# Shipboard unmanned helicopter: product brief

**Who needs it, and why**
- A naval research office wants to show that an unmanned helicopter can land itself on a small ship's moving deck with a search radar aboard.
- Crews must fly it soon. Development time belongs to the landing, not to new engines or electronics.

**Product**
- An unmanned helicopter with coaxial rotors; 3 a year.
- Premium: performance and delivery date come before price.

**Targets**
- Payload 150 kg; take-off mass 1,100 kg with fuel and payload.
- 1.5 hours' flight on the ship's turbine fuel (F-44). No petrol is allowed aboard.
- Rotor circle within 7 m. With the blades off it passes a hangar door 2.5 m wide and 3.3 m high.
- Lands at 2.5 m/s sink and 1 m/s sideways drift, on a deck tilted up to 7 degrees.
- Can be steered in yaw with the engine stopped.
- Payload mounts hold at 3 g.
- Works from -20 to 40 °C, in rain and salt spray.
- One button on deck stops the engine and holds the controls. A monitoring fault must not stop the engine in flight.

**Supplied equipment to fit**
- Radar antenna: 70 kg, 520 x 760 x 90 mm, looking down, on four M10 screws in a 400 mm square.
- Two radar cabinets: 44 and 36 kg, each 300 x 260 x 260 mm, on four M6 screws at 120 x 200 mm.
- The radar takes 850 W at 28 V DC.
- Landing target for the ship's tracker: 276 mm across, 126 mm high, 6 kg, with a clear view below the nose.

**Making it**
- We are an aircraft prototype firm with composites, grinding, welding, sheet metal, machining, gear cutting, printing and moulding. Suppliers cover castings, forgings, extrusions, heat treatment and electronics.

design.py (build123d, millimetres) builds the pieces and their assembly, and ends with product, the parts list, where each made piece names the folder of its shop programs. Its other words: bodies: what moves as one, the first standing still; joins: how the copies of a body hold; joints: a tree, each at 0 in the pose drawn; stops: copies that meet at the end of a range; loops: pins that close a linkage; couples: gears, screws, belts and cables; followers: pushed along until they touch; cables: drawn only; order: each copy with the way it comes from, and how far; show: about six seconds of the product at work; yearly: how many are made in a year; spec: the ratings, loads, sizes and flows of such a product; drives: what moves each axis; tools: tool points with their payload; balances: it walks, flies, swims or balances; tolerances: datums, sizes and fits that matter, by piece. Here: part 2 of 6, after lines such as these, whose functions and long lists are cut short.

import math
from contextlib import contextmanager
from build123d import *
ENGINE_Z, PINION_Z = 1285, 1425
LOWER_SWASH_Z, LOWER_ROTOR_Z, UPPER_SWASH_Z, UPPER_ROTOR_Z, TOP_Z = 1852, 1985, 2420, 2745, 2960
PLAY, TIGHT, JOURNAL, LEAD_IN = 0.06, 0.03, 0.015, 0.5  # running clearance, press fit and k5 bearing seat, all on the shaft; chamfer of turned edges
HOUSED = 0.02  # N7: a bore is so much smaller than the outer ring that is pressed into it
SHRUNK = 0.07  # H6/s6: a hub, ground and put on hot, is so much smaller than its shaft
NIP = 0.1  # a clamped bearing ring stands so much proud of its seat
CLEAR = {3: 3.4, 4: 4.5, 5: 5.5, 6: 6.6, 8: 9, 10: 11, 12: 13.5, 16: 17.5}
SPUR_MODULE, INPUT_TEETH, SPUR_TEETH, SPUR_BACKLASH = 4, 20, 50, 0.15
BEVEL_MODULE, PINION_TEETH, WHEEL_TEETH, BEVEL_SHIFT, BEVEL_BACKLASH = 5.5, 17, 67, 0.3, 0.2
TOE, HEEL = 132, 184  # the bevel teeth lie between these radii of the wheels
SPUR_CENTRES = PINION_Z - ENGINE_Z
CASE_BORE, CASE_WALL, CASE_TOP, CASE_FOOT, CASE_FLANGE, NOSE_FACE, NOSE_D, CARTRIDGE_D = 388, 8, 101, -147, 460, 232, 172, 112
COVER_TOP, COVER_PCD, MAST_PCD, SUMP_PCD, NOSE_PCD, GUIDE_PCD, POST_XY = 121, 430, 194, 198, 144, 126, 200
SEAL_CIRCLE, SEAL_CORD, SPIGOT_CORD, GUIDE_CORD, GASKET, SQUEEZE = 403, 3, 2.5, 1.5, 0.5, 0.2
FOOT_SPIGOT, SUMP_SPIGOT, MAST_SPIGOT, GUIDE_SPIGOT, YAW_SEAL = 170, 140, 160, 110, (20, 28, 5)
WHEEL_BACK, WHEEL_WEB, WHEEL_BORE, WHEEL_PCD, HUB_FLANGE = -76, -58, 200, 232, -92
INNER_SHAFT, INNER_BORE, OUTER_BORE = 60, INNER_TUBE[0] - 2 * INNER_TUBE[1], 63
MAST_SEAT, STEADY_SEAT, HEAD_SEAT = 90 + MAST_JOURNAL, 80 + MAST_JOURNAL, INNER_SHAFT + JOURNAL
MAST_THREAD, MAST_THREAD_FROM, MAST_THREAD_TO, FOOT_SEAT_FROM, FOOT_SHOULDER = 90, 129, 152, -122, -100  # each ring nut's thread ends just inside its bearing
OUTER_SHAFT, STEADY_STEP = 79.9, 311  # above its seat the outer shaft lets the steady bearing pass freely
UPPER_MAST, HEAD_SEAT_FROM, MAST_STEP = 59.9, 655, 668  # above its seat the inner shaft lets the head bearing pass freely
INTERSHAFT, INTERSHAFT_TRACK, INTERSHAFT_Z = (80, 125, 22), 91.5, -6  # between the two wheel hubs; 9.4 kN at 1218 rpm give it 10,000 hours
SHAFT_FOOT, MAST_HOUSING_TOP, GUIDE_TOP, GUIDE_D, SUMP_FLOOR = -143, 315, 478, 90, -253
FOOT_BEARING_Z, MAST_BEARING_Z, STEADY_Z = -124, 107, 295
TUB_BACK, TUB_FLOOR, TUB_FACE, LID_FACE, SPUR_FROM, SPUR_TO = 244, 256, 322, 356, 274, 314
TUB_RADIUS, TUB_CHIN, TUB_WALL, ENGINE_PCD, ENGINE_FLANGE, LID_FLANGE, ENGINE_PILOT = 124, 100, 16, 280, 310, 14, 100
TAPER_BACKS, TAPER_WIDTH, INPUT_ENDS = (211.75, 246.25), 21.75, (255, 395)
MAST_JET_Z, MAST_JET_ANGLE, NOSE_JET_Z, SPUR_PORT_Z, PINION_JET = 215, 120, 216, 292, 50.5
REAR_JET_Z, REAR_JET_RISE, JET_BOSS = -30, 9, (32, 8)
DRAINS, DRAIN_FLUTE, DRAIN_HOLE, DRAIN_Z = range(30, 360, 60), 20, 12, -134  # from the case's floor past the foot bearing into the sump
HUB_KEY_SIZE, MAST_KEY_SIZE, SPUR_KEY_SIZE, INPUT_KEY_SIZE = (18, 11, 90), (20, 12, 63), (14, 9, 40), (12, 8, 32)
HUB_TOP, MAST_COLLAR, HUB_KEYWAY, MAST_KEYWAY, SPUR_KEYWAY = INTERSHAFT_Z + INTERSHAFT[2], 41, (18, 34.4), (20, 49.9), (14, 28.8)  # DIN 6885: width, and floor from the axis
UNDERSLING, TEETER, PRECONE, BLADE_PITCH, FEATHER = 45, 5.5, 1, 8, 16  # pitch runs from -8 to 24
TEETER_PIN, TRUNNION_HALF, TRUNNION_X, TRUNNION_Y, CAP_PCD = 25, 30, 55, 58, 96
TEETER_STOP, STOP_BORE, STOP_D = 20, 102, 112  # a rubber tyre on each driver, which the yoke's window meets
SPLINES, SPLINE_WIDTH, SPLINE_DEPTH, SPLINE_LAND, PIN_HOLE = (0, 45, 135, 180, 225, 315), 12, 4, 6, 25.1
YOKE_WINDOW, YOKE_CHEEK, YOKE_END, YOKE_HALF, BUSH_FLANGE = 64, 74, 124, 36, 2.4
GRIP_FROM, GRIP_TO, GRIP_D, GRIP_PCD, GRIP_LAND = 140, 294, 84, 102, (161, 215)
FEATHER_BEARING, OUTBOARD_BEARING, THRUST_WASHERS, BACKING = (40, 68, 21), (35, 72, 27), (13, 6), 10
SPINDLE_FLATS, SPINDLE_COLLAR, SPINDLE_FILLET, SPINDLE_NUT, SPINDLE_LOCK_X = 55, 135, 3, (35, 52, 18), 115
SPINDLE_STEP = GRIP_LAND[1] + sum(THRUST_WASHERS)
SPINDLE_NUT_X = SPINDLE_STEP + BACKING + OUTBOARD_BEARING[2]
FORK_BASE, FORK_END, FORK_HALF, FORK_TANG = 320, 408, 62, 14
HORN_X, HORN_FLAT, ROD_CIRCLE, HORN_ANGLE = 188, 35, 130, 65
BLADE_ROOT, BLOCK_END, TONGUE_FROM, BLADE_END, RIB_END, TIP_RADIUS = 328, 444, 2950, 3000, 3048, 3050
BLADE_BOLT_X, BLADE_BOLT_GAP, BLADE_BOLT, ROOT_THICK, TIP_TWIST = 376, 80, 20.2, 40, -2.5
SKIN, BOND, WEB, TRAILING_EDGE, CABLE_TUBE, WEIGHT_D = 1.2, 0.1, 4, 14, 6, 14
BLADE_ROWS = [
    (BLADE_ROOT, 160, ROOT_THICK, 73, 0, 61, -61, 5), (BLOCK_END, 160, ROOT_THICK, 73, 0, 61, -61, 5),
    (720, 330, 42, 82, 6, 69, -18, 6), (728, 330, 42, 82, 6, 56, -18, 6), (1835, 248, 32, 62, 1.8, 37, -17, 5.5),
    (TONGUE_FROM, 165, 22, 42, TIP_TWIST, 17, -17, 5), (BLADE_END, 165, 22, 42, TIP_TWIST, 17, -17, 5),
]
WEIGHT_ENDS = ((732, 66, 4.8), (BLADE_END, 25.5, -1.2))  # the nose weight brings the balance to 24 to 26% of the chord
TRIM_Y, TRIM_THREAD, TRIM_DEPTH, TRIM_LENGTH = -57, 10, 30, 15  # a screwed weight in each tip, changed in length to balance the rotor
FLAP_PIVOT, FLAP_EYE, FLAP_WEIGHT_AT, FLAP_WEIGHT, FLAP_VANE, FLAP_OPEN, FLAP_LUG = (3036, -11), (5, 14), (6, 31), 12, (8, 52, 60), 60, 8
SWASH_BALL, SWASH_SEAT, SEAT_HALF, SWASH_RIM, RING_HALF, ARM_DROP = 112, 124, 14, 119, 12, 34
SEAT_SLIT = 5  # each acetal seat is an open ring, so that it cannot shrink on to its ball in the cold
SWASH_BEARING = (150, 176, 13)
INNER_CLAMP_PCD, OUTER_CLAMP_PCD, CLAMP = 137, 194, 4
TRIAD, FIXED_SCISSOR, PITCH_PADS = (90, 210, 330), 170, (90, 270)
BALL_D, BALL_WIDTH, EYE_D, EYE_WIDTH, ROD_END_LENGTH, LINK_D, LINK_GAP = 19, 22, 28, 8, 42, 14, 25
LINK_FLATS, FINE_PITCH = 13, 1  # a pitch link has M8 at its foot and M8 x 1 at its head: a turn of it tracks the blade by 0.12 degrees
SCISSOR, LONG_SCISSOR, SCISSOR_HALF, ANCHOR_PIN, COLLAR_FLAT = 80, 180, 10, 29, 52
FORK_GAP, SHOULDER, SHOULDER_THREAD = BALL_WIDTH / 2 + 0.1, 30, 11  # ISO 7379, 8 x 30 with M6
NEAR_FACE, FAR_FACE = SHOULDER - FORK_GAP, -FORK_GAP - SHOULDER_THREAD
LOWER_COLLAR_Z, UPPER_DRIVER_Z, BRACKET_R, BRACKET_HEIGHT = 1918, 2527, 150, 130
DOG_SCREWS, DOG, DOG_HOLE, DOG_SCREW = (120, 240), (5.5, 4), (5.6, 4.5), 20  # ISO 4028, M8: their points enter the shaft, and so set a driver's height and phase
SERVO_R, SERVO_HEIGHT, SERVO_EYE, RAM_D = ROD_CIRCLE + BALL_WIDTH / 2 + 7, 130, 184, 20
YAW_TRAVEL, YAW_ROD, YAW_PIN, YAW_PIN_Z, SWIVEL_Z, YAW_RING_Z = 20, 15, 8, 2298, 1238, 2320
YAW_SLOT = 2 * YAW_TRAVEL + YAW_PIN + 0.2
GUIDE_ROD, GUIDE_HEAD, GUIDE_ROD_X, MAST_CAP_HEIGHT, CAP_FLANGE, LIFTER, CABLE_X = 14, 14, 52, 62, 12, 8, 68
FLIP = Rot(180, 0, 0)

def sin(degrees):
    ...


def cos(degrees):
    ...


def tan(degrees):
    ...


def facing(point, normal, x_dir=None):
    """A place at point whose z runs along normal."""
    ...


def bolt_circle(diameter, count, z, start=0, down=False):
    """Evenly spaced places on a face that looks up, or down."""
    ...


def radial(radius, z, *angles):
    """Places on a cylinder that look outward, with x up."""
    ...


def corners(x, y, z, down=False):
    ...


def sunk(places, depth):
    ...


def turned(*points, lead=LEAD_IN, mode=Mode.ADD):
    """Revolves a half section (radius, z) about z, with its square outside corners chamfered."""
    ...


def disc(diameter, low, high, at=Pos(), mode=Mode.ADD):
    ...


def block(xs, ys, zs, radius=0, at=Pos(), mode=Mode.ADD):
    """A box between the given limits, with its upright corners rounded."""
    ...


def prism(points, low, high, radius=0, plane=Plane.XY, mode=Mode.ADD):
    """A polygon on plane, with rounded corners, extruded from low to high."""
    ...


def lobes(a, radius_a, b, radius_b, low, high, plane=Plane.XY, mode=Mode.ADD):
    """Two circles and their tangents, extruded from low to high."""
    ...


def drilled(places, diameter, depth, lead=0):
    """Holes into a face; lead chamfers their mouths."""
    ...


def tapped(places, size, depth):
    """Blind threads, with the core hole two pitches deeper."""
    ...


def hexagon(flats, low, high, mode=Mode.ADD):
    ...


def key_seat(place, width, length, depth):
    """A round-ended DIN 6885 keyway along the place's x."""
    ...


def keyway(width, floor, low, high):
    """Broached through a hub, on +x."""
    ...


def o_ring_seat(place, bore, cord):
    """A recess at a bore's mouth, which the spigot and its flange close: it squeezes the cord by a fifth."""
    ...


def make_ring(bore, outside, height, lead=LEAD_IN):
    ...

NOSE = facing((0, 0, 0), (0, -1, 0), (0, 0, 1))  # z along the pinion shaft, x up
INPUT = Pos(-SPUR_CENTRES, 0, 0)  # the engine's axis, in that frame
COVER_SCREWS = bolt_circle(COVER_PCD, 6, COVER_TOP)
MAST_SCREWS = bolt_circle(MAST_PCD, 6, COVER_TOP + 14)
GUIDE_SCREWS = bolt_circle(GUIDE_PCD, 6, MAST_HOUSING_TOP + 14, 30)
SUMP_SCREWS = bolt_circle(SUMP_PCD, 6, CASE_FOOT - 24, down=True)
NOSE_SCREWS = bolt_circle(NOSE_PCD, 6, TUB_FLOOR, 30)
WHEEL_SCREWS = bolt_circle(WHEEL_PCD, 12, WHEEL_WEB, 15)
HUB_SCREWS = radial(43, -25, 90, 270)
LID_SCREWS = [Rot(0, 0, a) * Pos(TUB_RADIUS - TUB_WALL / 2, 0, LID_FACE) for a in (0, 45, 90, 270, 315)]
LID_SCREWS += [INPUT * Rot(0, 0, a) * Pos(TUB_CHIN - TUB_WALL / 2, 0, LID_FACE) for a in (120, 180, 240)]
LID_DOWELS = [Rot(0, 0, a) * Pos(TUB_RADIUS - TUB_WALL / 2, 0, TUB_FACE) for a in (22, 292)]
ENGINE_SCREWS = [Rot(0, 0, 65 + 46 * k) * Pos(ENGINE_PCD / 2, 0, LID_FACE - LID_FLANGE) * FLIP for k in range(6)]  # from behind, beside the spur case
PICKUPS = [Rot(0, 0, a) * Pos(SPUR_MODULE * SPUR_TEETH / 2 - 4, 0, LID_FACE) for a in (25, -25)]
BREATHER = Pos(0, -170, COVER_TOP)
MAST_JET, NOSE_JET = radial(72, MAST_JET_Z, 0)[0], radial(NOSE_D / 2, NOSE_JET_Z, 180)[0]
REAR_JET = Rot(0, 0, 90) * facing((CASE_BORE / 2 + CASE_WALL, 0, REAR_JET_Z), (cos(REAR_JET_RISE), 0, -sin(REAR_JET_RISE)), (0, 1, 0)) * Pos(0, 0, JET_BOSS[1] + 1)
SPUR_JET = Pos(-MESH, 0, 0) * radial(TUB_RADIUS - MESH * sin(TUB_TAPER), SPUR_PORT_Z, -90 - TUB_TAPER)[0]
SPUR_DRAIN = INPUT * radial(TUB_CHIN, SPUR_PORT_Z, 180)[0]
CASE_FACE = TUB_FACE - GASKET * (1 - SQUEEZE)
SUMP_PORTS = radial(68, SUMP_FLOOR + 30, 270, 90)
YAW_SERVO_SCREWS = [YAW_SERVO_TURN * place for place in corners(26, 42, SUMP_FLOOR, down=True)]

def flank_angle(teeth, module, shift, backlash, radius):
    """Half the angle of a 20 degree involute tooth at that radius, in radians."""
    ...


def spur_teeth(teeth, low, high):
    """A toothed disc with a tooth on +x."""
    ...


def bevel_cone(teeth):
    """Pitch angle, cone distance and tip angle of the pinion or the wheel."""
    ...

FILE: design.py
def bevel_gap(teeth):
    """A tooth gap on the back cone: x across, y out from the pitch cone, with a full round root."""
    angle, _, _ = bevel_cone(teeth)
    count, shift = teeth / cos(angle), BEVEL_SHIFT if teeth == PINION_TEETH else -BEVEL_SHIFT
    pitch, side = count * BEVEL_MODULE / 2, []
    for rise in (-0.95, -0.45, 0, 0.55, 1.1):
        radius = pitch + (rise + shift) * BEVEL_MODULE
        half = math.pi / count - flank_angle(count, BEVEL_MODULE, shift, BEVEL_BACKLASH, radius)
        side.append(Vector(radius * math.sin(half), radius * math.cos(half) - pitch))
    right = [Edge.make_three_point_arc(*side[:3]), Edge.make_three_point_arc(*side[2:])]
    root = Edge.make_tangent_arc(side[0], -(right[0] % 0), (-side[0].X, side[0].Y))
    mouth = Edge.make_three_point_arc(side[-1], (0, side[-1].Y + BEVEL_MODULE / 2), (-side[-1].X, side[-1].Y))
    return [root, *right, *(edge.mirror(Plane.YZ) for edge in right), mouth]


def bevel_frame(teeth):
    """z along the pitch line of the gap on +x, y out of the teeth; the gear lies below its apex."""
    angle, _, _ = bevel_cone(teeth)
    return facing((0, 0, 0), (sin(angle), 0, -cos(angle)), (0, 1, 0))


def bevel_teeth(teeth):
    _, distance, _ = bevel_cone(teeth)
    ends = [Wire(bevel_gap(teeth)).transform_geometry(Matrix([[f, 0, 0, 0], [0, f, 0, 0], [0, 0, 1, f * distance]])) for f in (0.68, 1.04)]
    gap = bevel_frame(teeth) * Solid.make_loft(ends, ruled=True)
    add([Rot(0, 0, 360 * k / teeth) * gap for k in range(teeth)], mode=Mode.SUBTRACT)


def make_bevel_blank():
    with BuildPart() as blank:
        slope = tan(90 - bevel_cone(WHEEL_TEETH)[2])
        turned((WHEEL_BORE / 2, WHEEL_BACK), (HEEL, WHEEL_BACK), (HEEL, -HEEL * slope), (TOE, -TOE * slope), (TOE, WHEEL_WEB), (WHEEL_BORE / 2, WHEEL_WEB), lead=0)
        drilled(WHEEL_SCREWS, CLEAR[10], 18)
    return blank.part


def make_bevel_wheel():
    with BuildPart() as wheel:
        add(make_bevel_blank())
        bevel_teeth(WHEEL_TEETH)
    return wheel.part


PINION_KEYS = radial(25, -290, 0, 180)


def make_pinion_shaft():
    with BuildPart() as shaft:
        slope, journal = tan(bevel_cone(PINION_TEETH)[2]), (50 + JOURNAL) / 2
        turned((0, -TOE), (TOE * slope, -TOE), ((HEEL - 2) * slope, 2 - HEEL), ((HEEL - 2) * slope, -HEEL), (30, -HEEL), (30, -190), (journal, -190), (journal, 3 - SPUR_TO), (22.5, 3 - SPUR_TO), (22.5, -328), (0, -328))
        bevel_teeth(PINION_TEETH)
        for place in PINION_KEYS:
            key_seat(place, *SPUR_KEY_SIZE[::2], 5.5)
    return shaft.part


def make_spur_wheel():
    with BuildPart() as wheel:
        spur_teeth(SPUR_TEETH, SPUR_FROM, SPUR_TO)
        disc(62, SPUR_FROM - 6, SPUR_FROM)
        drilled([Pos(0, 0, SPUR_TO)], 50 + JOURNAL + PLAY / 2, 46, LEAD_IN)
        width, floor = SPUR_KEYWAY
        block((-floor, floor), (-width / 2, width / 2), (SPUR_FROM - 6, SPUR_TO), mode=Mode.SUBTRACT)  # two keyways
        drilled(bolt_circle(124, 6, SPUR_TO, 30), 40, 40)  # lightening holes
    return wheel.part


INPUT_KEY, ENGINE_KEY = radial(20, 377, 0)[0], radial(20, 415, 0)[0]


def make_input_pinion():
    with BuildPart() as pinion:
        pilot, journal, (back, front) = (25 + JOURNAL) / 2, (40 + JOURNAL) / 2, INPUT_ENDS
        turned((0, back), (pilot, back), (pilot, back + 15), (16, back + 15), (16, 272), (24, 272), (24, TUB_FACE), (journal, TUB_FACE), (journal, front), (0, front))
        spur_teeth(INPUT_TEETH, SPUR_FROM - 2, SPUR_TO + 2)
        key_seat(INPUT_KEY, *INPUT_KEY_SIZE[::2], 5)
    return pinion.part


def make_freewheel(low, high):
    """Either race of the sprag clutch, each keyed to its shaft."""
    with BuildPart() as half:
        turned((20, low), (45, low), (45, high), (20, high))
        keyway(12, 23.3, low, high)
    return half.part


def make_taper_cup():
    with BuildPart() as cup:
        turned((37, 0), (45, 0), (45, 17), (42, 17), lead=0)
    return cup.part


def make_taper_cone():
    with BuildPart() as cone:
        turned((25, 1.75), (37.7 - PLAY, 2.4), (42 - PLAY, 17), (36, 20), (33, TAPER_WIDTH), (25, TAPER_WIDTH), lead=0)
    return cone.part


def make_cartridge():
    with BuildPart() as cartridge:
        body, seat, (rear, front) = (CARTRIDGE_D - PLAY) / 2, (90 - HOUSED) / 2, TAPER_BACKS
        turned((seat, 193), (body, 193), (body, NOSE_FACE), (NOSE_D / 2, NOSE_FACE), (NOSE_D / 2, TUB_BACK), (body, TUB_BACK), (body, 266), (seat, 266), (seat, front), (39, front), (39, rear), (seat, rear))
        drilled(NOSE_SCREWS, CLEAR[8], 24)
        feed = radial(body, NOSE_JET_Z, 180)
        drilled(feed, 2, body - 38)  # to the rollers
        drilled([Pos(-PINION_JET, 0, 193) * FLIP], 2, NOSE_JET_Z - 193)  # and along the pinion's teeth
    return cartridge.part


def housing_outside(stock=0):
    """The cast barrel and its nose, with stock on the three faces that are machined."""
    wall, top, foot = CASE_BORE / 2 + CASE_WALL, CASE_TOP + stock, CASE_FOOT - stock
    with BuildSketch(Plane.XZ) as half:
        Polygon((0, foot), (112, foot), (112, -126), (wall, -90), (wall, 78), (CASE_FLANGE / 2, 82), (CASE_FLANGE / 2, top), (0, top), align=None)
        fillet(half.vertices().filter_by(lambda v: v.X > 0 and -130 < v.Y < 90), 6)
    revolve(half.sketch, Axis.Z)
    disc(NOSE_D, 150, NOSE_FACE + stock, NOSE)
    disc(JET_BOSS[0], -2 * JET_BOSS[1], -1, REAR_JET)
    fillet(edges().filter_by(GeomType.BSPLINE), 3)


def housing_inside(stock=0):
    with BuildSketch(Plane.XZ) as half:
        Polygon((0, -118), (104, -118), (CASE_BORE / 2, -84), (CASE_BORE / 2, CASE_TOP + 60), (0, CASE_TOP + 60), align=None)
        fillet(half.vertices().filter_by(lambda v: v.X > 0 and v.Y < 0), 6)
    return half.sketch


def make_gearbox_housing():
    with BuildPart() as housing:
        housing_outside()
        revolve(housing_inside(), Axis.Z, mode=Mode.SUBTRACT)
        disc(CASE_BORE + 6, CASE_TOP - 8, CASE_TOP, mode=Mode.SUBTRACT)
        disc(FOOT_SPIGOT, CASE_FOOT, -110, mode=Mode.SUBTRACT)
        o_ring_seat(Pos(0, 0, CASE_FOOT) * FLIP, FOOT_SPIGOT, SPIGOT_CORD)
        o_ring_seat(NOSE * Pos(0, 0, NOSE_FACE), CARTRIDGE_D, SPIGOT_CORD)
        drilled([NOSE * NOSE_JET], 12, 32)
        drilled([REAR_JET], 12, 3 * CASE_WALL)
        disc(CARTRIDGE_D, 150, NOSE_FACE, NOSE, Mode.SUBTRACT)
        turned((SEAL_CIRCLE / 2 - 2.1, CASE_TOP), (SEAL_CIRCLE / 2 - 2.1, CASE_TOP - 2.4), (SEAL_CIRCLE / 2 + 2.1, CASE_TOP - 2.4), (SEAL_CIRCLE / 2 + 2.1, CASE_TOP), lead=0, mode=Mode.SUBTRACT)
        drilled(sunk(COVER_SCREWS, 20), 10, 24)
        tapped(sunk(SUMP_SCREWS, 24), 8, 18)
        tapped([NOSE * p for p in sunk(NOSE_SCREWS, 24)], 8, 18)
    return housing.part


def make_gearbox_cover():
    with BuildPart() as cover:
        half = CASE_FLANGE / 2
        block((-half, half), (-half, half), (CASE_TOP, COVER_TOP), 30)
        disc(CASE_BORE + 6 - 2 * PLAY, CASE_TOP - 4, CASE_TOP)
        disc(CASE_BORE - 10, CASE_TOP - 4, CASE_TOP, mode=Mode.SUBTRACT)
        drilled([Pos(0, 0, COVER_TOP)], MAST_SPIGOT, COVER_TOP - MAST_BEARING_Z)
        o_ring_seat(Pos(0, 0, COVER_TOP), MAST_SPIGOT, SPIGOT_CORD)
        disc(128, CASE_TOP, COVER_TOP, mode=Mode.SUBTRACT)
        drilled(COVER_SCREWS, CLEAR[10], 20)
        drilled(corners(POST_XY, POST_XY, COVER_TOP), CLEAR[16], 20)
        drilled([BREATHER], 16, 20)
        tapped(sunk(MAST_SCREWS, 14), 8, 13)
        tapped([Pos(0, 0, COVER_TOP) * place for place in DECK_SCREWS], 6, 13)
    return cover.part


def make_mast_housing():
    with BuildPart() as housing:
        top, seat, spigot = MAST_HOUSING_TOP, MAST_BEARING_Z, (MAST_SPIGOT - PLAY) / 2
        turned((70, seat + 0.5), (spigot, seat + 0.5), (spigot, COVER_TOP), (108, COVER_TOP), (108, COVER_TOP + 14), (80, COVER_TOP + 14), (72, 190), (72, top),
               (GUIDE_SPIGOT / 2, top), (GUIDE_SPIGOT / 2, STEADY_Z), (51, STEADY_Z), (51, 190), (64, 165), (64, seat + 24), (70, seat + 24))
        o_ring_seat(Pos(0, 0, top), GUIDE_SPIGOT, GUIDE_CORD)
        drilled([MAST_JET], 12, 23)
        drilled(MAST_SCREWS, CLEAR[8], 14)
        tapped(sunk(GUIDE_SCREWS, 14), 6, 13)
    return housing.part


def make_swash_guide():
    """Clamps the steady bearing and holds the mast seal; the lower ball slides on its tube."""
    with BuildPart() as guide:
        face, tube, pilot = MAST_HOUSING_TOP, (GUIDE_D - PLAY) / 2, (GUIDE_SPIGOT - PLAY) / 2
        turned((50, face - 4), (pilot, face - 4), (pilot, face), (72, face), (72, face + 14), (55, face + 14), (tube, face + 40), (tube, GUIDE_TOP), (41, GUIDE_TOP), (41, face + 6), (50, face + 6))
        drilled(GUIDE_SCREWS, CLEAR[6], 14)
    return guide.part


def make_foot_housing():
    with BuildPart() as housing:
        body, bore, top = (FOOT_SPIGOT - PLAY) / 2, SUMP_SPIGOT / 2, -94
        turned((bore, CASE_FOOT - 12), (112, CASE_FOOT - 12), (112, CASE_FOOT), (body, CASE_FOOT), (body, top), (64, top), (64, FOOT_BEARING_Z + 24), (bore, FOOT_BEARING_Z + 24))
        o_ring_seat(Pos(0, 0, CASE_FOOT - 12) * FLIP, SUMP_SPIGOT, SPIGOT_CORD)
        drilled(SUMP_SCREWS, CLEAR[8], 24)
        drilled([Rot(0, 0, angle) * Pos(FOOT_SPIGOT / 2 + 2, 0, top) for angle in DRAINS], DRAIN_FLUTE, top - DRAIN_Z + DRAIN_HOLE / 2 + 1)
        drilled(radial(FOOT_SPIGOT / 2, DRAIN_Z, *DRAINS), DRAIN_HOLE, 20)
    return housing.part


def make_sump():
    with BuildPart() as sump:
        face, pilot = CASE_FOOT - 12, (SUMP_SPIGOT - PLAY) / 2
        turned((0, SUMP_FLOOR), (72, SUMP_FLOOR), (72, face - 12), (112, face - 12), (112, face), (pilot, face), (pilot, FOOT_BEARING_Z), (63, FOOT_BEARING_Z), (63, face + 12), (54, face), (54, SUMP_FLOOR + 16), (0, SUMP_FLOOR + 16))
        drilled([Pos(0, 0, SUMP_FLOOR + 16)], RAM_D + 1, 16)
        drilled([Pos(0, 0, SUMP_FLOOR) * FLIP], YAW_SEAL[1], YAW_SEAL[2] + 1, LEAD_IN)
        drilled(SUMP_SCREWS, CLEAR[8], 12)
        tapped(YAW_SERVO_SCREWS, 6, 11)
        drilled(sunk(SUMP_PORTS, -6), 28, 6)
        drilled(SUMP_PORTS, 16, 18)
        for angle in DRAINS:
            block((50, 80), (-8, 8), (CASE_FOOT, FOOT_BEARING_Z), at=Rot(0, 0, angle), mode=Mode.SUBTRACT)
    return sump.part


HUB_KEY = radial(INNER_SHAFT / 2, -65, 0)[0]


def make_lower_wheel_hub():
    with BuildPart() as hub:
        pilot, bore, seat = (WHEEL_BORE - PLAY) / 2, (INNER_SHAFT - SHRUNK) / 2, (INTERSHAFT[0] + TIGHT) / 2
        turned((bore, SHAFT_FOOT), (MAST_THREAD / 2, SHAFT_FOOT), (MAST_THREAD / 2, FOOT_SEAT_FROM), (MAST_SEAT / 2, FOOT_SEAT_FROM + LEAD_IN), (MAST_SEAT / 2, FOOT_SHOULDER), (52, FOOT_SHOULDER),
               (52, HUB_FLANGE), (128, HUB_FLANGE), (128, WHEEL_BACK), (pilot, WHEEL_BACK), (pilot, -70), (56, -70), (46, -55),
               (46, INTERSHAFT_Z), (seat, INTERSHAFT_Z), (seat, HUB_TOP), (bore, HUB_TOP))
        keyway(*HUB_KEYWAY, SHAFT_FOOT, HUB_TOP)
        drilled(sunk(WHEEL_SCREWS, 18), 10, 16)
        for place in HUB_SCREWS:
            block((-12, INTERSHAFT_Z - place.position.Z), (-20, 20), (0, 4), at=place, mode=Mode.SUBTRACT)
        drilled(HUB_SCREWS, 12.2, 16)
    return hub.part


def make_upper_wheel_hub():
    """Drawn like the lower one, and fitted upside down; its skirt holds the intershaft bearing."""
    with BuildPart() as hub:
        pilot, bore, seat = (WHEEL_BORE - PLAY) / 2, (MAST_SEAT - SHRUNK) / 2, (INTERSHAFT[1] - HOUSED) / 2
        turned((bore, -MAST_BEARING_Z), (52, -MAST_BEARING_Z), (52, -99), (61, -99), (61, HUB_FLANGE), (128, HUB_FLANGE), (128, WHEEL_BACK), (pilot, WHEEL_BACK), (pilot, -70), (80, -70), (71, -58),
               (71, -INTERSHAFT_Z), (seat, -INTERSHAFT_Z), (seat, -HUB_TOP), (57, -HUB_TOP), (57, -MAST_COLLAR), (bore, -MAST_COLLAR))
        keyway(*MAST_KEYWAY, -MAST_BEARING_Z, -MAST_COLLAR)
        drilled(sunk(WHEEL_SCREWS, 18), 10, 16)
    return hub.part


MAST_KEY = radial(MAST_SEAT / 2, 74, 0)[0]


def mast_head(diameter, teeter, top):
    """Splines from the top down to where the trunnion stops on their ends, and the seats of both teeter pins."""
    foot = teeter - TRUNNION_HALF + SPLINE_LAND - SPLINE_WIDTH / 2
    for place in radial(diameter / 2, top, *SPLINES):
        key_seat(place, SPLINE_WIDTH, 2 * (top - foot), SPLINE_DEPTH)
    drilled(radial(diameter / 2, teeter, 90, 270), PIN_HOLE, diameter / 2 - 5)


def dog_holes(diameter, z, azimuth):
    drilled(radial(diameter / 2, z - PINION_Z, *(azimuth + angle for angle in DOG_SCREWS)), *DOG_HOLE)


def make_outer_shaft():
    with BuildPart() as shaft:
        teeter, foot = LOWER_ROTOR_Z + UNDERSLING - PINION_Z, HUB_TOP + 5
        top = teeter + TRUNNION_HALF + 8
        turned((OUTER_BORE / 2, foot), (52, foot), (52, MAST_COLLAR), (MAST_SEAT / 2, MAST_COLLAR), (MAST_SEAT / 2, MAST_THREAD_FROM - LEAD_IN),
               (MAST_THREAD / 2, MAST_THREAD_FROM), (MAST_THREAD / 2, MAST_THREAD_TO), (43, MAST_THREAD_TO), (43, STEADY_Z),
               (STEADY_SEAT / 2, STEADY_Z), (STEADY_SEAT / 2, STEADY_STEP), (OUTER_SHAFT / 2, STEADY_STEP), (OUTER_SHAFT / 2, top), (OUTER_BORE / 2, top))
        key_seat(MAST_KEY, *MAST_KEY_SIZE[::2], 7.5)
        mast_head(OUTER_SHAFT, teeter, top)
        dog_holes(OUTER_SHAFT, LOWER_COLLAR_Z, TURNING_ARMS[5])
    return shaft.part


def make_inner_shaft():
    """Ground tube; the teeter pins, the yaw pin and the wheel hub all engage its wall."""
    with BuildPart() as shaft:
        teeter = UPPER_ROTOR_Z + UNDERSLING - PINION_Z
        top = teeter + TRUNNION_HALF
        disc(INNER_SHAFT, SHAFT_FOOT, HEAD_SEAT_FROM)
        disc(HEAD_SEAT, HEAD_SEAT_FROM, MAST_STEP)
        disc(UPPER_MAST, MAST_STEP, top)
        disc(INNER_BORE, SHAFT_FOOT, top, mode=Mode.SUBTRACT)
        key_seat(HUB_KEY, *HUB_KEY_SIZE[::2], 7)
        drilled(sunk(HUB_SCREWS, 12), 12, 20)
        mast_head(UPPER_MAST, teeter, top)
        dog_holes(UPPER_MAST, UPPER_DRIVER_Z, TOP_TURN - FIXED_SCISSOR)
        key_seat(radial(INNER_SHAFT / 2, YAW_PIN_Z - PINION_Z, 0)[0], YAW_PIN + 0.2, YAW_SLOT, INNER_SHAFT)
    return shaft.part


def make_spur_case_blank():
    """Without its oil ports."""
    with BuildPart() as case:
        chin = (-SPUR_CENTRES, 0)
        lobes((0, 0), TUB_RADIUS, chin, TUB_CHIN, TUB_BACK, CASE_FACE)
        lobes((0, 0), TUB_RADIUS - TUB_WALL, chin, TUB_CHIN - TUB_WALL, 270, TUB_FACE, mode=Mode.SUBTRACT)
        disc(170, TUB_FLOOR, 270, mode=Mode.SUBTRACT)
        disc(CARTRIDGE_D, TUB_BACK, TUB_FLOOR, mode=Mode.SUBTRACT)
        o_ring_seat(Pos(0, 0, TUB_BACK) * FLIP, CARTRIDGE_D, SPIGOT_CORD)
        drilled([INPUT * Pos(0, 0, 270)], 52, 15, LEAD_IN)
        disc(44, 253, 255, INPUT, Mode.SUBTRACT)
        drilled(NOSE_SCREWS, CLEAR[8], 12)
        tapped(sunk(LID_SCREWS, LID_FACE - TUB_FACE), 6, 15)
        drilled(sunk(LID_DOWELS, TUB_FACE - CASE_FACE), 6, 11, LEAD_IN)
    return case.part


def make_spur_case():
    with BuildPart() as case:
        add(make_spur_case_blank())
        drilled([SPUR_JET], 12, TUB_WALL + 1)
        drilled([SPUR_DRAIN], 16, TUB_WALL + 1)
    return case.part


def make_spur_gasket():
    with BuildPart() as gasket:
        chin = (-SPUR_CENTRES, 0)
        lobes((0, 0), TUB_RADIUS, chin, TUB_CHIN, 0, GASKET)
        lobes((0, 0), TUB_RADIUS - TUB_WALL, chin, TUB_CHIN - TUB_WALL, 0, GASKET, mode=Mode.SUBTRACT)
        drilled([Pos(place.position.X, place.position.Y, GASKET) for place in LID_SCREWS + LID_DOWELS], CLEAR[6], GASKET)
    return gasket.part


def make_spur_cover():
    with BuildPart() as lid:
        thick = LID_FACE - TUB_FACE
        lobes((0, 0), TUB_RADIUS, (-SPUR_CENTRES, 0), TUB_CHIN, TUB_FACE, LID_FACE)
        disc(ENGINE_FLANGE, LID_FACE - LID_FLANGE, LID_FACE, INPUT)
        fillet(lid.edges().filter_by(Axis.Z).filter_by(lambda e: e.is_interior), 12)
        disc(120, TUB_FACE, LID_FACE - 10, mode=Mode.SUBTRACT)
        drilled([INPUT * Pos(0, 0, TUB_FACE) * FLIP], 80, 18, LEAD_IN)
        disc(56, TUB_FACE, LID_FACE, INPUT, Mode.SUBTRACT)
        drilled([INPUT * Pos(0, 0, LID_FACE - 4)], 62, 7, LEAD_IN)
        drilled([INPUT * Pos(0, 0, LID_FACE)], ENGINE_PILOT, 4, LEAD_IN)
        drilled(LID_SCREWS, 11, 7)
        drilled(LID_SCREWS, CLEAR[6], thick)
        drilled([place * FLIP for place in LID_DOWELS], 6.02, 11, LEAD_IN)
        drilled(PICKUPS, 12, thick)
        drilled([INPUT * place for place in ENGINE_SCREWS], CLEAR[10], LID_FLANGE)
    return lid.part


# ---------------------------------------------------------------- rotor heads

SPAN = facing((0, 0, 0), (1, 0, 0), (0, 1, 0))  # turned pieces along the blade: their z is the span, their x the chord
CONED = [Rot(0, 0, angle) * Rot(0, -PRECONE, 0) for angle in (0, 180)]
CAP_SCREWS = bolt_circle(CAP_PCD, 4, TRUNNION_HALF, 45)
PIN_LOCKS = [Pos(0, side * 50, TRUNNION_HALF) for side in (1, -1)]
GRIP_SCREWS = bolt_circle(GRIP_PCD, 6, GRIP_TO - 12, down=True)
HORN_SCREWS = [facing((HORN_FLAT, y, HORN_X + z), (1, 0, 0)) for y in (-16, 16) for z in (-14, 14)]
HORN_BALL = (ROD_CIRCLE * cos(HORN_ANGLE), ROD_CIRCLE * sin(HORN_ANGLE))
SPINDLE_LOCKS = [arm * Pos(SPINDLE_LOCK_X, 0, 34) for arm in CONED]
BLADE_BOLTS = [Pos(BLADE_BOLT_X, side * BLADE_BOLT_GAP / 2, 0) for side in (1, -1)]
TRIM = facing((RIB_END, TRIM_Y, 0), (1, 0, 0))
TIP_PINS = [Pos((TONGUE_FROM + BLADE_END) / 2, side * 10, 0) for side in (1, -1)]


def make_trunnion_blank(shaft):
    """Bored for the broach, with a land that leads it on to the shaft."""
    with BuildPart() as blank:
        block((-TRUNNION_X, TRUNNION_X), (-TRUNNION_Y, TRUNNION_Y), (-TRUNNION_HALF, TRUNNION_HALF), 32)
        drilled([Pos(0, 0, -TRUNNION_HALF) * FLIP], shaft + PLAY / 2, SPLINE_LAND, 1)
        disc(shaft - 2 * SPLINE_DEPTH, -TRUNNION_HALF, TRUNNION_HALF, mode=Mode.SUBTRACT)
        drilled(radial(TRUNNION_Y, 0, 90, 270), TEETER_PIN, TRUNNION_Y - 20, LEAD_IN)
        drilled(PIN_LOCKS, 6, TRUNNION_HALF - 10)
        tapped(CAP_SCREWS, 5, 13)
    return blank.part


def splined_bore(shaft):
    with BuildSketch() as bore:
        Circle((shaft + PLAY / 2) / 2)
        with Locations([Rot(0, 0, angle) * Pos(shaft / 2 - SPLINE_DEPTH + 0.3, 0) for angle in SPLINES]):
            Rectangle(2 * SPLINE_DEPTH, SPLINE_WIDTH - PLAY / 2, align=(Align.MIN, Align.CENTER), mode=Mode.SUBTRACT)
    return bore.sketch


def make_trunnion(shaft):
    with BuildPart() as trunnion:
        add(make_trunnion_blank(shaft))
        extrude(splined_bore(shaft), TRUNNION_HALF, both=True, mode=Mode.SUBTRACT)
    return trunnion.part


def make_teeter_pin(bore):
    """Pressed into the trunnion, and free in the shaft's wall; a puller screws into its head. z from the mast."""
    with BuildPart() as pin:
        seat, end = (TEETER_PIN + TIGHT) / 2, YOKE_CHEEK + 0.5
        turned((0, bore / 2 + 1), (seat, bore / 2 + 1), (seat, end), (18, end), (18, end + 5), (0, end + 5), lead=1)
        tapped([Pos(0, 0, end + 5)], 8, 14)
    return pin.part

def make_yoke():
    with BuildPart() as yoke:
        side = [(YOKE_END + 3, -YOKE_HALF), (YOKE_END + 3, YOKE_HALF), (58, YOKE_HALF), (22, UNDERSLING + 28)]
        plan = [(YOKE_END + 3, 34), (100, 34), (76, 65), (34, YOKE_CHEEK)]
        with BuildSketch(Plane.XZ) as elevation:
            Polygon(*side, *[(-x, z) for x, z in side[::-1]], align=None)
            fillet(elevation.vertices().filter_by(lambda v: abs(v.X) < YOKE_END), 24)
        extrude(amount=YOKE_CHEEK, both=True)
        with BuildSketch() as outline:
            half = [*plan, *[(-x, y) for x, y in plan[::-1]]]
            Polygon(*half, *[(-x, -y) for x, y in half], align=None)
            fillet(outline.vertices().filter_by(lambda v: abs(v.X) < YOKE_END), 20)
        extrude(amount=100, both=True, mode=Mode.INTERSECT)
        inside = TRUNNION_Y + BUSH_FLANGE + 0.1
        block((-YOKE_WINDOW, YOKE_WINDOW), (-inside, inside), (-100, 100), 28, mode=Mode.SUBTRACT)
        drilled(radial(YOKE_CHEEK, UNDERSLING, 90, 270), 30, YOKE_CHEEK - 50, LEAD_IN)
        for arm in CONED:
            face = arm * SPAN * Pos(0, 0, YOKE_END)
            disc(140, 0, 10, face, Mode.SUBTRACT)
            drilled([face], 44, 18, LEAD_IN)
            drilled([face], 36, YOKE_END - 50)
        drilled(sunk(SPINDLE_LOCKS, -4), 8, 20)
    return yoke.part


def make_spindle_blank():
    with BuildPart() as blank:
        pilot, journal, neck, end = 22 - PLAY / 4, FEATHER_BEARING[0] / 2, SPINDLE_NUT[0] / 2, SPINDLE_NUT_X + SPINDLE_NUT[2]
        turned((6, 78), (18, 78), (18, YOKE_END - 16), (pilot, YOKE_END - 16), (pilot, YOKE_END), (31, YOKE_END), (31, SPINDLE_COLLAR), (journal, SPINDLE_COLLAR),
               (journal, SPINDLE_STEP), (neck, SPINDLE_STEP), (neck, end), (6, end), lead=0.3)
        for radius, z, blend in ((journal, SPINDLE_COLLAR, SPINDLE_FILLET), (neck, SPINDLE_STEP, 0.8)):
            fillet(blank.edges().filter_by(GeomType.CIRCLE).filter_by(lambda e: abs(e.radius - radius) + abs(e.arc_center.Z - z) < 0.01), blend)
    return blank.part


def make_spindle():
    """Its hexagon is tightened to 700 N m in the yoke before the grip goes on."""
    with BuildPart() as spindle:
        add(make_spindle_blank())
        hexagon(SPINDLE_FLATS, 0, GRIP_TO, Mode.INTERSECT)
    return spindle.part


def make_abutment_ring():
    """It bridges the spindle's fillet, for the inboard bearing to stop on."""
    with BuildPart() as ring:
        bore, relief = (FEATHER_BEARING[0] + PLAY) / 2, SPINDLE_FILLET + 0.2
        turned((bore + relief, SPINDLE_COLLAR), (27, SPINDLE_COLLAR), (27, GRIP_FROM), (bore, GRIP_FROM), (bore, SPINDLE_COLLAR + relief), lead=0.3)
    return ring.part


def make_backing_ring():
    """Clamped to the spindle's step, it backs the whole of the thrust bearing's shaft washer."""
    with BuildPart() as ring:
        bore = (OUTBOARD_BEARING[0] + PLAY / 2) / 2
        turned((bore + 1, 0), (33, 0), (33, BACKING - 1), (23, BACKING - 1), (23, BACKING), (bore, BACKING), (bore, 1), lead=0.3)
    return ring.part


def make_grip():
    with BuildPart() as grip:
        (inner, outer), flange, seat, slide = GRIP_LAND, GRIP_TO - 12, (FEATHER_BEARING[1] - HOUSED) / 2, (OUTBOARD_BEARING[1] + PLAY / 2) / 2
        turned((seat, GRIP_FROM), (GRIP_D / 2, GRIP_FROM), (GRIP_D / 2, flange), (61, flange), (61, GRIP_TO), (slide, GRIP_TO), (slide, SPINDLE_STEP + 6), (seat + 1, SPINDLE_STEP + 6),
               (seat + 1, outer + 8), (seat, outer + 8), (seat, outer), (22, outer), (22, inner + 2), (31, inner + 2), (31, inner), (seat, inner))
        block((HORN_FLAT, 50), (-40, 40), (HORN_X - 24.1, HORN_X + 24.1), mode=Mode.SUBTRACT)
        tapped(HORN_SCREWS, 6, 12)
        drilled(GRIP_SCREWS, CLEAR[10], 12)
    return grip.part


def make_thrust_washer(bore, outside, height):
    return make_ring(bore, outside, height, 0.3)


def make_blade_fork():
    with BuildPart() as fork:
        tang, gap = ROOT_THICK / 2 + FORK_TANG, ROOT_THICK / 2 + 0.1
        block((-FORK_HALF, FORK_HALF), (-55, 55), (GRIP_TO, FORK_BASE), 21, SPAN)
        disc(OUTBOARD_BEARING[1] - PLAY / 2, GRIP_TO - 4, GRIP_TO, SPAN)
        with BuildSketch(Plane.XY.offset(-tang)) as plan:
            with Locations(((FORK_BASE + FORK_END) / 2, 0)):
                Rectangle(FORK_END - FORK_BASE, 2 * FORK_HALF)
            fillet(plan.vertices().group_by(Axis.X)[-1], 26)
        extrude(amount=2 * tang)
        block((FORK_BASE, FORK_END + 20), (-gap, gap), (-70, 70), BLADE_ROOT - FORK_BASE, Rot(90, 0, 0), Mode.SUBTRACT)
        drilled([place * Pos(0, 0, tang) for place in BLADE_BOLTS], BLADE_BOLT, 2 * tang)
        tapped([SPAN * place for place in sunk(GRIP_SCREWS, 12)], 10, 20.5)
        drilled([SPAN * Pos(0, 0, GRIP_TO - 4) * FLIP], 12, 30)
    return fork.part


def make_pitch_horn():
    """It reaches round the transfer rod to the pitch link's ball."""
    with BuildPart() as horn:
        (x, y), foot = HORN_BALL, HORN_FLAT + 12
        face = x + BALL_WIDTH / 2
        with BuildSketch() as plan:
            Polygon((HORN_X - 24, HORN_FLAT), (HORN_X + 24, HORN_FLAT), (HORN_X + 24, 62), (HORN_X - 6, y + 13), (face, y + 13), (face, y - 11), (HORN_X - 24, y - 18), align=None)
            fillet(plan.vertices().filter_by(lambda v: v.X > face + 1 and v.Y > foot), 22)
        extrude(amount=10, both=True)
        block((HORN_X - 24, HORN_X + 24), (HORN_FLAT, foot), (-23, 23))
        drilled([SPAN * place for place in sunk(HORN_SCREWS, -12)], CLEAR[6], 12)
        tapped([facing((face, y, 0), (-1, 0, 0))], 8, 20)
    return horn.part


def make_mast_cap():
    """On the lower trunnion: it holds the inner shaft's upper bearing and seal, guides the yaw collar's rods and carries the flap cables' adjusters."""
    with BuildPart() as cap:
        top, pilot = MAST_CAP_HEIGHT, (OUTER_SHAFT + PLAY) / 2
        turned((pilot, 0), (61, 0), (61, top - CAP_FLANGE), (CABLE_X + 8, top - CAP_FLANGE), (CABLE_X + 8, top), (41, top), (41, 44), (40, 43), (40, 34), (39, 34), (39, 22), (35, 22), (35, 10), (pilot, 10))
        drilled(bolt_circle(CAP_PCD, 4, top, 45), 9.5, top - 22)
        drilled(bolt_circle(CAP_PCD, 4, top, 45), CLEAR[5], top)
        drilled(bolt_circle(2 * GUIDE_ROD_X, 2, top), GUIDE_HEAD, top, LEAD_IN)
        drilled(bolt_circle(2 * CABLE_X, 2, top), 6, CAP_FLANGE)
    return cap.part


# ---------------------------------------------------------------- blades


def half_thickness(row, y):
    """A flat lug with a round nose at the root; outboard NACA 00 with a trailing edge 2 thick."""
    radius, chord, thick, ahead = row[:4]
    u = max(ahead - y, 0) / chord
    if radius <= BLOCK_END:
        return thick / 2 * math.sqrt(1 - (1 - min((ahead - y) / (ahead - row[5]), 1)) ** 2)
    return 5 * thick * (0.2969 * math.sqrt(u) - 0.126 * u - 0.3516 * u**2 + 0.2843 * u**3 - 0.1036 * u**4) + u


def foil_curve(row, hand, side, front, back, height):
    """The upper (side 1) or lower line of a section from front to back, twisted about the feathering axis."""
    spots = [front + (back - front) * (1 - cos(15 * k) if front == row[3] else k / 6) for k in range(7)]
    points = [Vector(row[0], y, side * height(y)).rotate(Axis.X, row[4]) for y in spots]
    return Edge.make_spline([(p.X, hand * p.Y, p.Z) for p in points], parameters=list(range(7)))


def foil_lines(row, hand, side, zone, gap=0):
    """The lines of the outside, of the spar's hollow (core) or of the hollow behind the web (filler)."""
    radius, chord, thick, ahead, _, front, back, cap = row
    if zone == "outside":
        stops = (ahead, front, back, ahead - chord)
        return [foil_curve(row, hand, side, a, b, lambda y: half_thickness(row, y)) for a, b in zip(stops, stops[1:])]
    if zone == "core":
        return [foil_curve(row, hand, side, front - gap, back + gap, lambda y: (thick / 2 if radius >= TONGUE_FROM else half_thickness(row, y)) - cap - gap)]
    tail = ahead - chord + (SKIN + 1 if radius <= BLOCK_END else TRAILING_EDGE)
    return [foil_curve(row, hand, side, back - WEB - gap, tail + gap, lambda y: half_thickness(row, y) - SKIN - gap)]


def foil_wire(row, hand, zone, gap=0):
    upper, lower = (foil_lines(row, hand, side, zone, gap) for side in (1, -1))
    nose = [] if zone == "outside" else [Edge.make_line(lower[0] @ 0, upper[0] @ 0)]
    return Wire([*upper, Edge.make_line(upper[-1] @ 1, lower[-1] @ 1), *lower[::-1], *nose])


def blade_body(hand, zone, gap=0, rows=BLADE_ROWS):
    return Solid.make_loft([foil_wire(row, hand, zone, gap) for row in rows], ruled=True)


def weight_place(hand):
    start, end = (Vector(x, hand * y, z) for x, y, z in WEIGHT_ENDS)
    return facing(start, end - start)


WEIGHT_LENGTH = 2268


def make_blade(hand):
    """Nose spar, spar caps, web and skin, cured as one round the cores; hand 1 turns anticlockwise from above."""
    with BuildPart() as blade:
        add(blade_body(hand, "outside"))
        add([blade_body(hand, "core"), blade_body(hand, "filler")], mode=Mode.SUBTRACT)
        disc(WEIGHT_D, 0, WEIGHT_LENGTH + 5, weight_place(hand), Mode.SUBTRACT)
        drilled(sunk(BLADE_BOLTS, -30), BLADE_BOLT, 60)
        drilled([Rot(hand * TIP_TWIST, 0, 0) * place for place in sunk(TIP_PINS, -15)], 4, 30)
    return blade.part


def make_blade_core(hand):
    with BuildPart() as core:
        add(blade_body(hand, "core", BOND, BLADE_ROWS[1:-1]))
        disc(CABLE_TUBE + BOND, BLADE_ROOT, BLADE_END, SPAN, Mode.SUBTRACT)
    return core.part


def make_blade_filler(hand):
    with BuildPart() as filler:
        add(blade_body(hand, "filler", BOND))
    return filler.part


def make_root_block():
    with BuildPart() as root:
        _, _, thick, _, _, front, back, cap = BLADE_ROWS[0]
        block((BLADE_ROOT, BLOCK_END), (back + BOND, front - BOND), (cap + BOND - thick / 2, thick / 2 - cap - BOND))
        drilled(sunk(BLADE_BOLTS, -20), BLADE_BOLT, 40)
        disc(10, BLADE_ROOT, BLOCK_END, SPAN, Mode.SUBTRACT)
    return root.part


def make_nose_weight():
    with BuildPart() as rod:
        disc(WEIGHT_D, 0, WEIGHT_LENGTH)
    return rod.part


def make_tip_rib():
    with BuildPart() as rib:
        row = (BLADE_END, *BLADE_ROWS[-1][1:4], 0, *BLADE_ROWS[-1][5:])
        extrude(Face(foil_wire(row, 1, "outside")), RIB_END - BLADE_END, dir=(1, 0, 0))
        wide, high = row[5] - BOND, row[2] / 2 - row[7] - BOND
        block((-wide, wide), (-high, high), (TONGUE_FROM, BLADE_END), 1.5, SPAN)
        floor = FLAP_PIVOT[0] + Vector(FLAP_WEIGHT_AT).rotate(Axis.Z, FLAP_OPEN).X - FLAP_WEIGHT / 2 - 2.4  # it stops the open flap
        block((-44, 32), (-FLAP_LUG / 2 - 0.2, FLAP_LUG / 2 + 0.2), (round(floor, 1), RIB_END), 4.1, SPAN, Mode.SUBTRACT)
        disc(CABLE_TUBE, TONGUE_FROM, RIB_END, SPAN, Mode.SUBTRACT)
        drilled([Pos(*FLAP_PIVOT, 15)], 5 - TIGHT, 30)
        drilled(sunk(TIP_PINS, -15), 4 - TIGHT, 30)
        tapped([TRIM], TRIM_THREAD, TRIM_DEPTH)
    return rib.part


def make_tip_flap():
    """A drag brake with its pivot at the origin: the cable pulls the pin in the notch, and the vane swings out."""
    with BuildPart() as flap:
        half, (front, back, tall), inner, outer = FLAP_LUG / 2, FLAP_VANE, RIB_END - FLAP_PIVOT[0], TIP_RADIUS - FLAP_PIVOT[0]
        lobes((0, 0), 7, FLAP_WEIGHT_AT, FLAP_WEIGHT / 2 + 2, -half, half)
        prism([(-7 * cos(45), -7 * sin(45)), (outer, -outer - 7 / cos(45)), (outer, FLAP_WEIGHT_AT[1]), FLAP_WEIGHT_AT], -half, half)
        block((-back, -front), (-tall / 2, tall / 2), (inner, outer), 12, SPAN)
        fillet(flap.edges().filter_by(Axis.Z).filter_by(lambda e: abs(e.center().X - inner) < 0.01 and -back + 1 < e.center().Y < -front - 1), 4.2)
        block((FLAP_EYE[1] - 5, FLAP_EYE[1] + 9), (-2.1, 2.1), (-10, FLAP_EYE[0] + 4), 2.05, SPAN, Mode.SUBTRACT)
        drilled([Pos(0, 0, half)], 5 + PLAY, FLAP_LUG)
        drilled([Pos(*FLAP_EYE, half)], 4 - TIGHT, FLAP_LUG)
        drilled([Pos(*FLAP_WEIGHT_AT, half)], FLAP_WEIGHT, FLAP_LUG)
    return flap.part


# ---------------------------------------------------------------- swashplates, links and scissors

INNER_CLAMP_SCREWS = bolt_circle(INNER_CLAMP_PCD, 4, SEAT_HALF + CLAMP, 45)
OUTER_CLAMP_SCREWS = bolt_circle(OUTER_CLAMP_PCD, 6, RING_HALF + CLAMP)
TURNING_ARMS = (-HORN_ANGLE, 180 - HORN_ANGLE, 30, 150, 270, 90)  # two pitch links, three transfer rods, the scissor
# The upper swashplate lies upside down: its ball and inner ring turn with the shaft that they slide on, and its bearing takes the counter-rotation
TOP_TURN, MIDDLE_TURN = HORN_ANGLE + PITCH_PADS[0], 300
SERVO_FEET = [Pos(x, y, 0) for x in (-15, 75) for y in (-42, 42)]
SERVO_SOCKET = facing((154, 0, 60), (1, 0, 0))
SERVO_BASES = [Rot(0, 0, angle) * Pos(SERVO_R, 0, 0) for angle in TRIAD]
BRACKET = Rot(0, 0, FIXED_SCISSOR) * Pos(BRACKET_R, 0, 0)
BRACKET_SCREWS = [Pos(0, y, 0) for y in (-30, 30)]
DRIVE_BOX = Rot(0, 0, 26) * Pos(200, 0, 0)
BOX_FEET = [Pos(x, y, 0) for x in (-60, 10) for y in (-58, 58)]
DECK_SCREWS = [base * foot for base in SERVO_BASES for foot in SERVO_FEET] + [BRACKET * place for place in BRACKET_SCREWS] + [DRIVE_BOX * place for place in BOX_FEET]


def make_swash_ball(bore):
    with BuildPart() as ball:
        Sphere((SWASH_BALL - 2 * PLAY) / 2)
        turned((bore / 2, -29), (SWASH_BALL, -29), (SWASH_BALL, 29), (bore / 2, 29), mode=Mode.INTERSECT)
    return ball.part


def make_swash_seat_blank():
    with BuildPart() as blank:
        disc(SWASH_SEAT - PLAY, 0, SEAT_HALF)
        Sphere(SWASH_BALL / 2, mode=Mode.SUBTRACT)
    return blank.part


def make_swash_seat():
    """Half of the ball's socket."""
    with BuildPart() as seat:
        add(make_swash_seat_blank())
        block((-SEAT_SLIT / 2, SEAT_SLIT / 2), (0, SWASH_SEAT), (0, SEAT_HALF), mode=Mode.SUBTRACT)
    return seat.part


def make_swash_inner_ring():
    with BuildPart() as ring:
        seat, low, shoulder, top = (SWASH_BEARING[0] + HOUSED) / 2, -ARM_DROP - 9, -1, RING_HALF - NIP
        turned((66, low), (SWASH_RIM + 1, low), (SWASH_RIM + 1, low + 18), (84, low + 18), (79, low + 24), (79, shoulder), (seat, shoulder), (seat, top), (SWASH_SEAT / 2, top), (SWASH_SEAT / 2, -SEAT_HALF), (58, -SEAT_HALF), (58, -SEAT_HALF - 4))
        pads = radial(SWASH_RIM, -ARM_DROP, *TRIAD, FIXED_SCISSOR, PITCH_PADS[1])
        for pad in pads:
            block((-13, 13), (-20, 20), (0, 2), at=pad, mode=Mode.SUBTRACT)
        tapped(pads, 8, 21)
        tapped(sunk(INNER_CLAMP_SCREWS, 6), 5, 12)
    return ring.part


def make_swash_outer_ring():
    with BuildPart() as ring:
        seat = (SWASH_BEARING[1] - HOUSED) / 2
        turned((84, -RING_HALF), (SWASH_RIM + 1, -RING_HALF), (SWASH_RIM + 1, RING_HALF - NIP), (seat, RING_HALF - NIP), (seat, -1), (84, -1))
        pads = radial(SWASH_RIM, 0, *TURNING_ARMS)
        for pad in pads:
            block((-13, 13), (-20, 20), (0, 2), at=pad, mode=Mode.SUBTRACT)
        tapped(pads, 8, 21)
        tapped(sunk(OUTER_CLAMP_SCREWS, 4), 5, 14)
    return ring.part


def make_inner_clamp():
    with BuildPart() as clamp:
        turned((58, SEAT_HALF), (SWASH_SEAT / 2 + 0.5, SEAT_HALF), (SWASH_SEAT / 2 + 0.5, SEAT_HALF - 2), (79, SEAT_HALF - 2), (79, SEAT_HALF + CLAMP), (58, SEAT_HALF + CLAMP))
        drilled(INNER_CLAMP_SCREWS, CLEAR[5], 6)
    return clamp.part


def make_outer_clamp():
    with BuildPart() as clamp:
        turned((84, RING_HALF), (105, RING_HALF), (105, RING_HALF + CLAMP), (84, RING_HALF + CLAMP), lead=0)
        drilled(OUTER_CLAMP_SCREWS, CLEAR[5], CLAMP)
    return clamp.part


def make_rod_end():
    """ISO 12240-4, M8: the bore runs along y, the stud points to -z."""
    with BuildPart() as eye:
        disc(EYE_D, -EYE_WIDTH / 2, EYE_WIDTH / 2, Rot(90, 0, 0))
        turned((0, -ROD_END_LENGTH), (4, -ROD_END_LENGTH), (4, -18), (3.8, -17), (3.8, -11), (0, -11))
        Sphere(BALL_D / 2 + 0.03, mode=Mode.SUBTRACT)
    return eye.part


def make_rod_end_ball():
    with BuildPart() as ball:
        Sphere(BALL_D / 2)
        disc(11.5, -BALL_WIDTH / 2, BALL_WIDTH / 2)
        disc(8.05, -BALL_WIDTH, BALL_WIDTH, mode=Mode.SUBTRACT)
    return ball.part


def make_link(centres):
    """The barrel between two rod ends."""
    with BuildPart() as link:
        length = round(centres - 2 * LINK_GAP, 2)
        disc(LINK_D, 0, length)
        if length < 50:
            drilled([Pos(0, 0, length)], 8, length)
        else:
            tapped([Pos(0, 0, length), FLIP], 8, 21)
    return link.part


def make_pitch_link(centres):
    with BuildPart() as link:
        length = round(centres - 2 * LINK_GAP, 2)
        hexagon(LINK_FLATS, 0, length)
        tapped([FLIP], 8, 21)
        drilled([Pos(0, 0, length)], 8, 21)
        drilled([Pos(0, 0, length)], 8 - FINE_PITCH, 24)
    return link.part


def fork_holes(x):
    """For a shoulder screw: plain through the near cheek, tapped in the far one."""
    drilled([facing((x, NEAR_FACE, 0), AFT)], 8.05, NEAR_FACE)
    drilled([facing((x, -FORK_GAP, 0), AFT)], 6, SHOULDER_THREAD)


def make_scissor_link(length, throat):
    """An eye at the origin and a fork at length along x."""
    with BuildPart() as link:
        with BuildSketch(Plane.XZ.offset(-NEAR_FACE)):
            SlotCenterPoint((length / 2, 0), (0, 0), 2 * SCISSOR_HALF)
        extrude(amount=NEAR_FACE - FAR_FACE)
        side = [(-20, BALL_WIDTH / 2), (length - throat - 24, BALL_WIDTH / 2), (length - throat - 3, 2 - FAR_FACE), (length + 20, 2 - FAR_FACE)]
        prism([*side, *[(x, -y) for x, y in side[::-1]]], -20, 20, 5, mode=Mode.INTERSECT)
        block((length - throat, length + 30), (-FORK_GAP, FORK_GAP), (-20, 20), 4.5, mode=Mode.SUBTRACT)
        drilled([facing((0, BALL_WIDTH / 2, 0), AFT)], 8.05, BALL_WIDTH)
        fork_holes(length)
    return link.part


def make_scissor_anchor():
    """A fork with its pin at the origin and its back toward -x."""
    with BuildPart() as anchor:
        with BuildSketch(Plane.XZ.offset(-NEAR_FACE)):
            Circle(SCISSOR_HALF)
            Rectangle(ANCHOR_PIN, 2 * SCISSOR_HALF, align=(Align.MAX, Align.CENTER))
        extrude(amount=NEAR_FACE - FAR_FACE)
        block((9 - ANCHOR_PIN, 30), (-FORK_GAP, FORK_GAP), (-20, 20), 3.2, mode=Mode.SUBTRACT)
        drilled([facing((9 - ANCHOR_PIN, 0, 0), (1, 0, 0))], CLEAR[8], 9)
        fork_holes(0)
    return anchor.part


def make_shoulder_screw():
    with BuildPart() as screw:
        tip = -SHOULDER - SHOULDER_THREAD
        turned((0, tip), (3, tip), (3, -SHOULDER), (3.99, -SHOULDER), (3.99, 0), (6.5, 0), (6.5, 5.5), (0, 5.5), lead=0.3)
        hexagon(4, 2, 5.5, Mode.SUBTRACT)
    return screw.part


def anchor_seat(z, bore):
    """A groove on +x that clocks the anchor, and its thread."""
    block((COLLAR_FLAT, 90), (-60, 60), (z - SCISSOR_HALF - 0.05, z + SCISSOR_HALF + 0.05), mode=Mode.SUBTRACT)
    drilled(radial(COLLAR_FLAT, z, 0), 8, COLLAR_FLAT - bore / 2 + 2)


def make_lower_driver():
    with BuildPart() as collar:
        bore, top = OUTER_SHAFT / 2 + PLAY / 2, LOWER_ROTOR_Z - YOKE_HALF + 1 - LOWER_COLLAR_Z
        turned((bore, -13), (55, -13), (55, top - TEETER_STOP), (STOP_BORE / 2, top - TEETER_STOP), (STOP_BORE / 2, top), (bore, top))
        anchor_seat(0, OUTER_SHAFT)
        drilled(radial(55, 0, *DOG_SCREWS), 8, 17)
    return collar.part


def make_upper_driver():
    with BuildPart() as driver:
        bore, top = UPPER_MAST / 2 + PLAY / 2, UPPER_ROTOR_Z - YOKE_HALF + 1 - UPPER_DRIVER_Z
        seat = top - TEETER_STOP
        with BuildSketch(Plane.XZ) as half:
            Polygon((bore, -12), (bore + 1, -13), (55, -13), (55, 13), (76, 47), (76, 89), (55, seat - 8), (55, seat), (STOP_BORE / 2, seat), (STOP_BORE / 2, top), (bore, top), align=None)
            fillet(half.vertices().filter_by(lambda v: v.X > 70), 40)
        revolve(axis=Axis.Z)
        anchor_seat(0, UPPER_MAST)
        drilled(radial(55, 0, *DOG_SCREWS), 8, 27)
    return driver.part
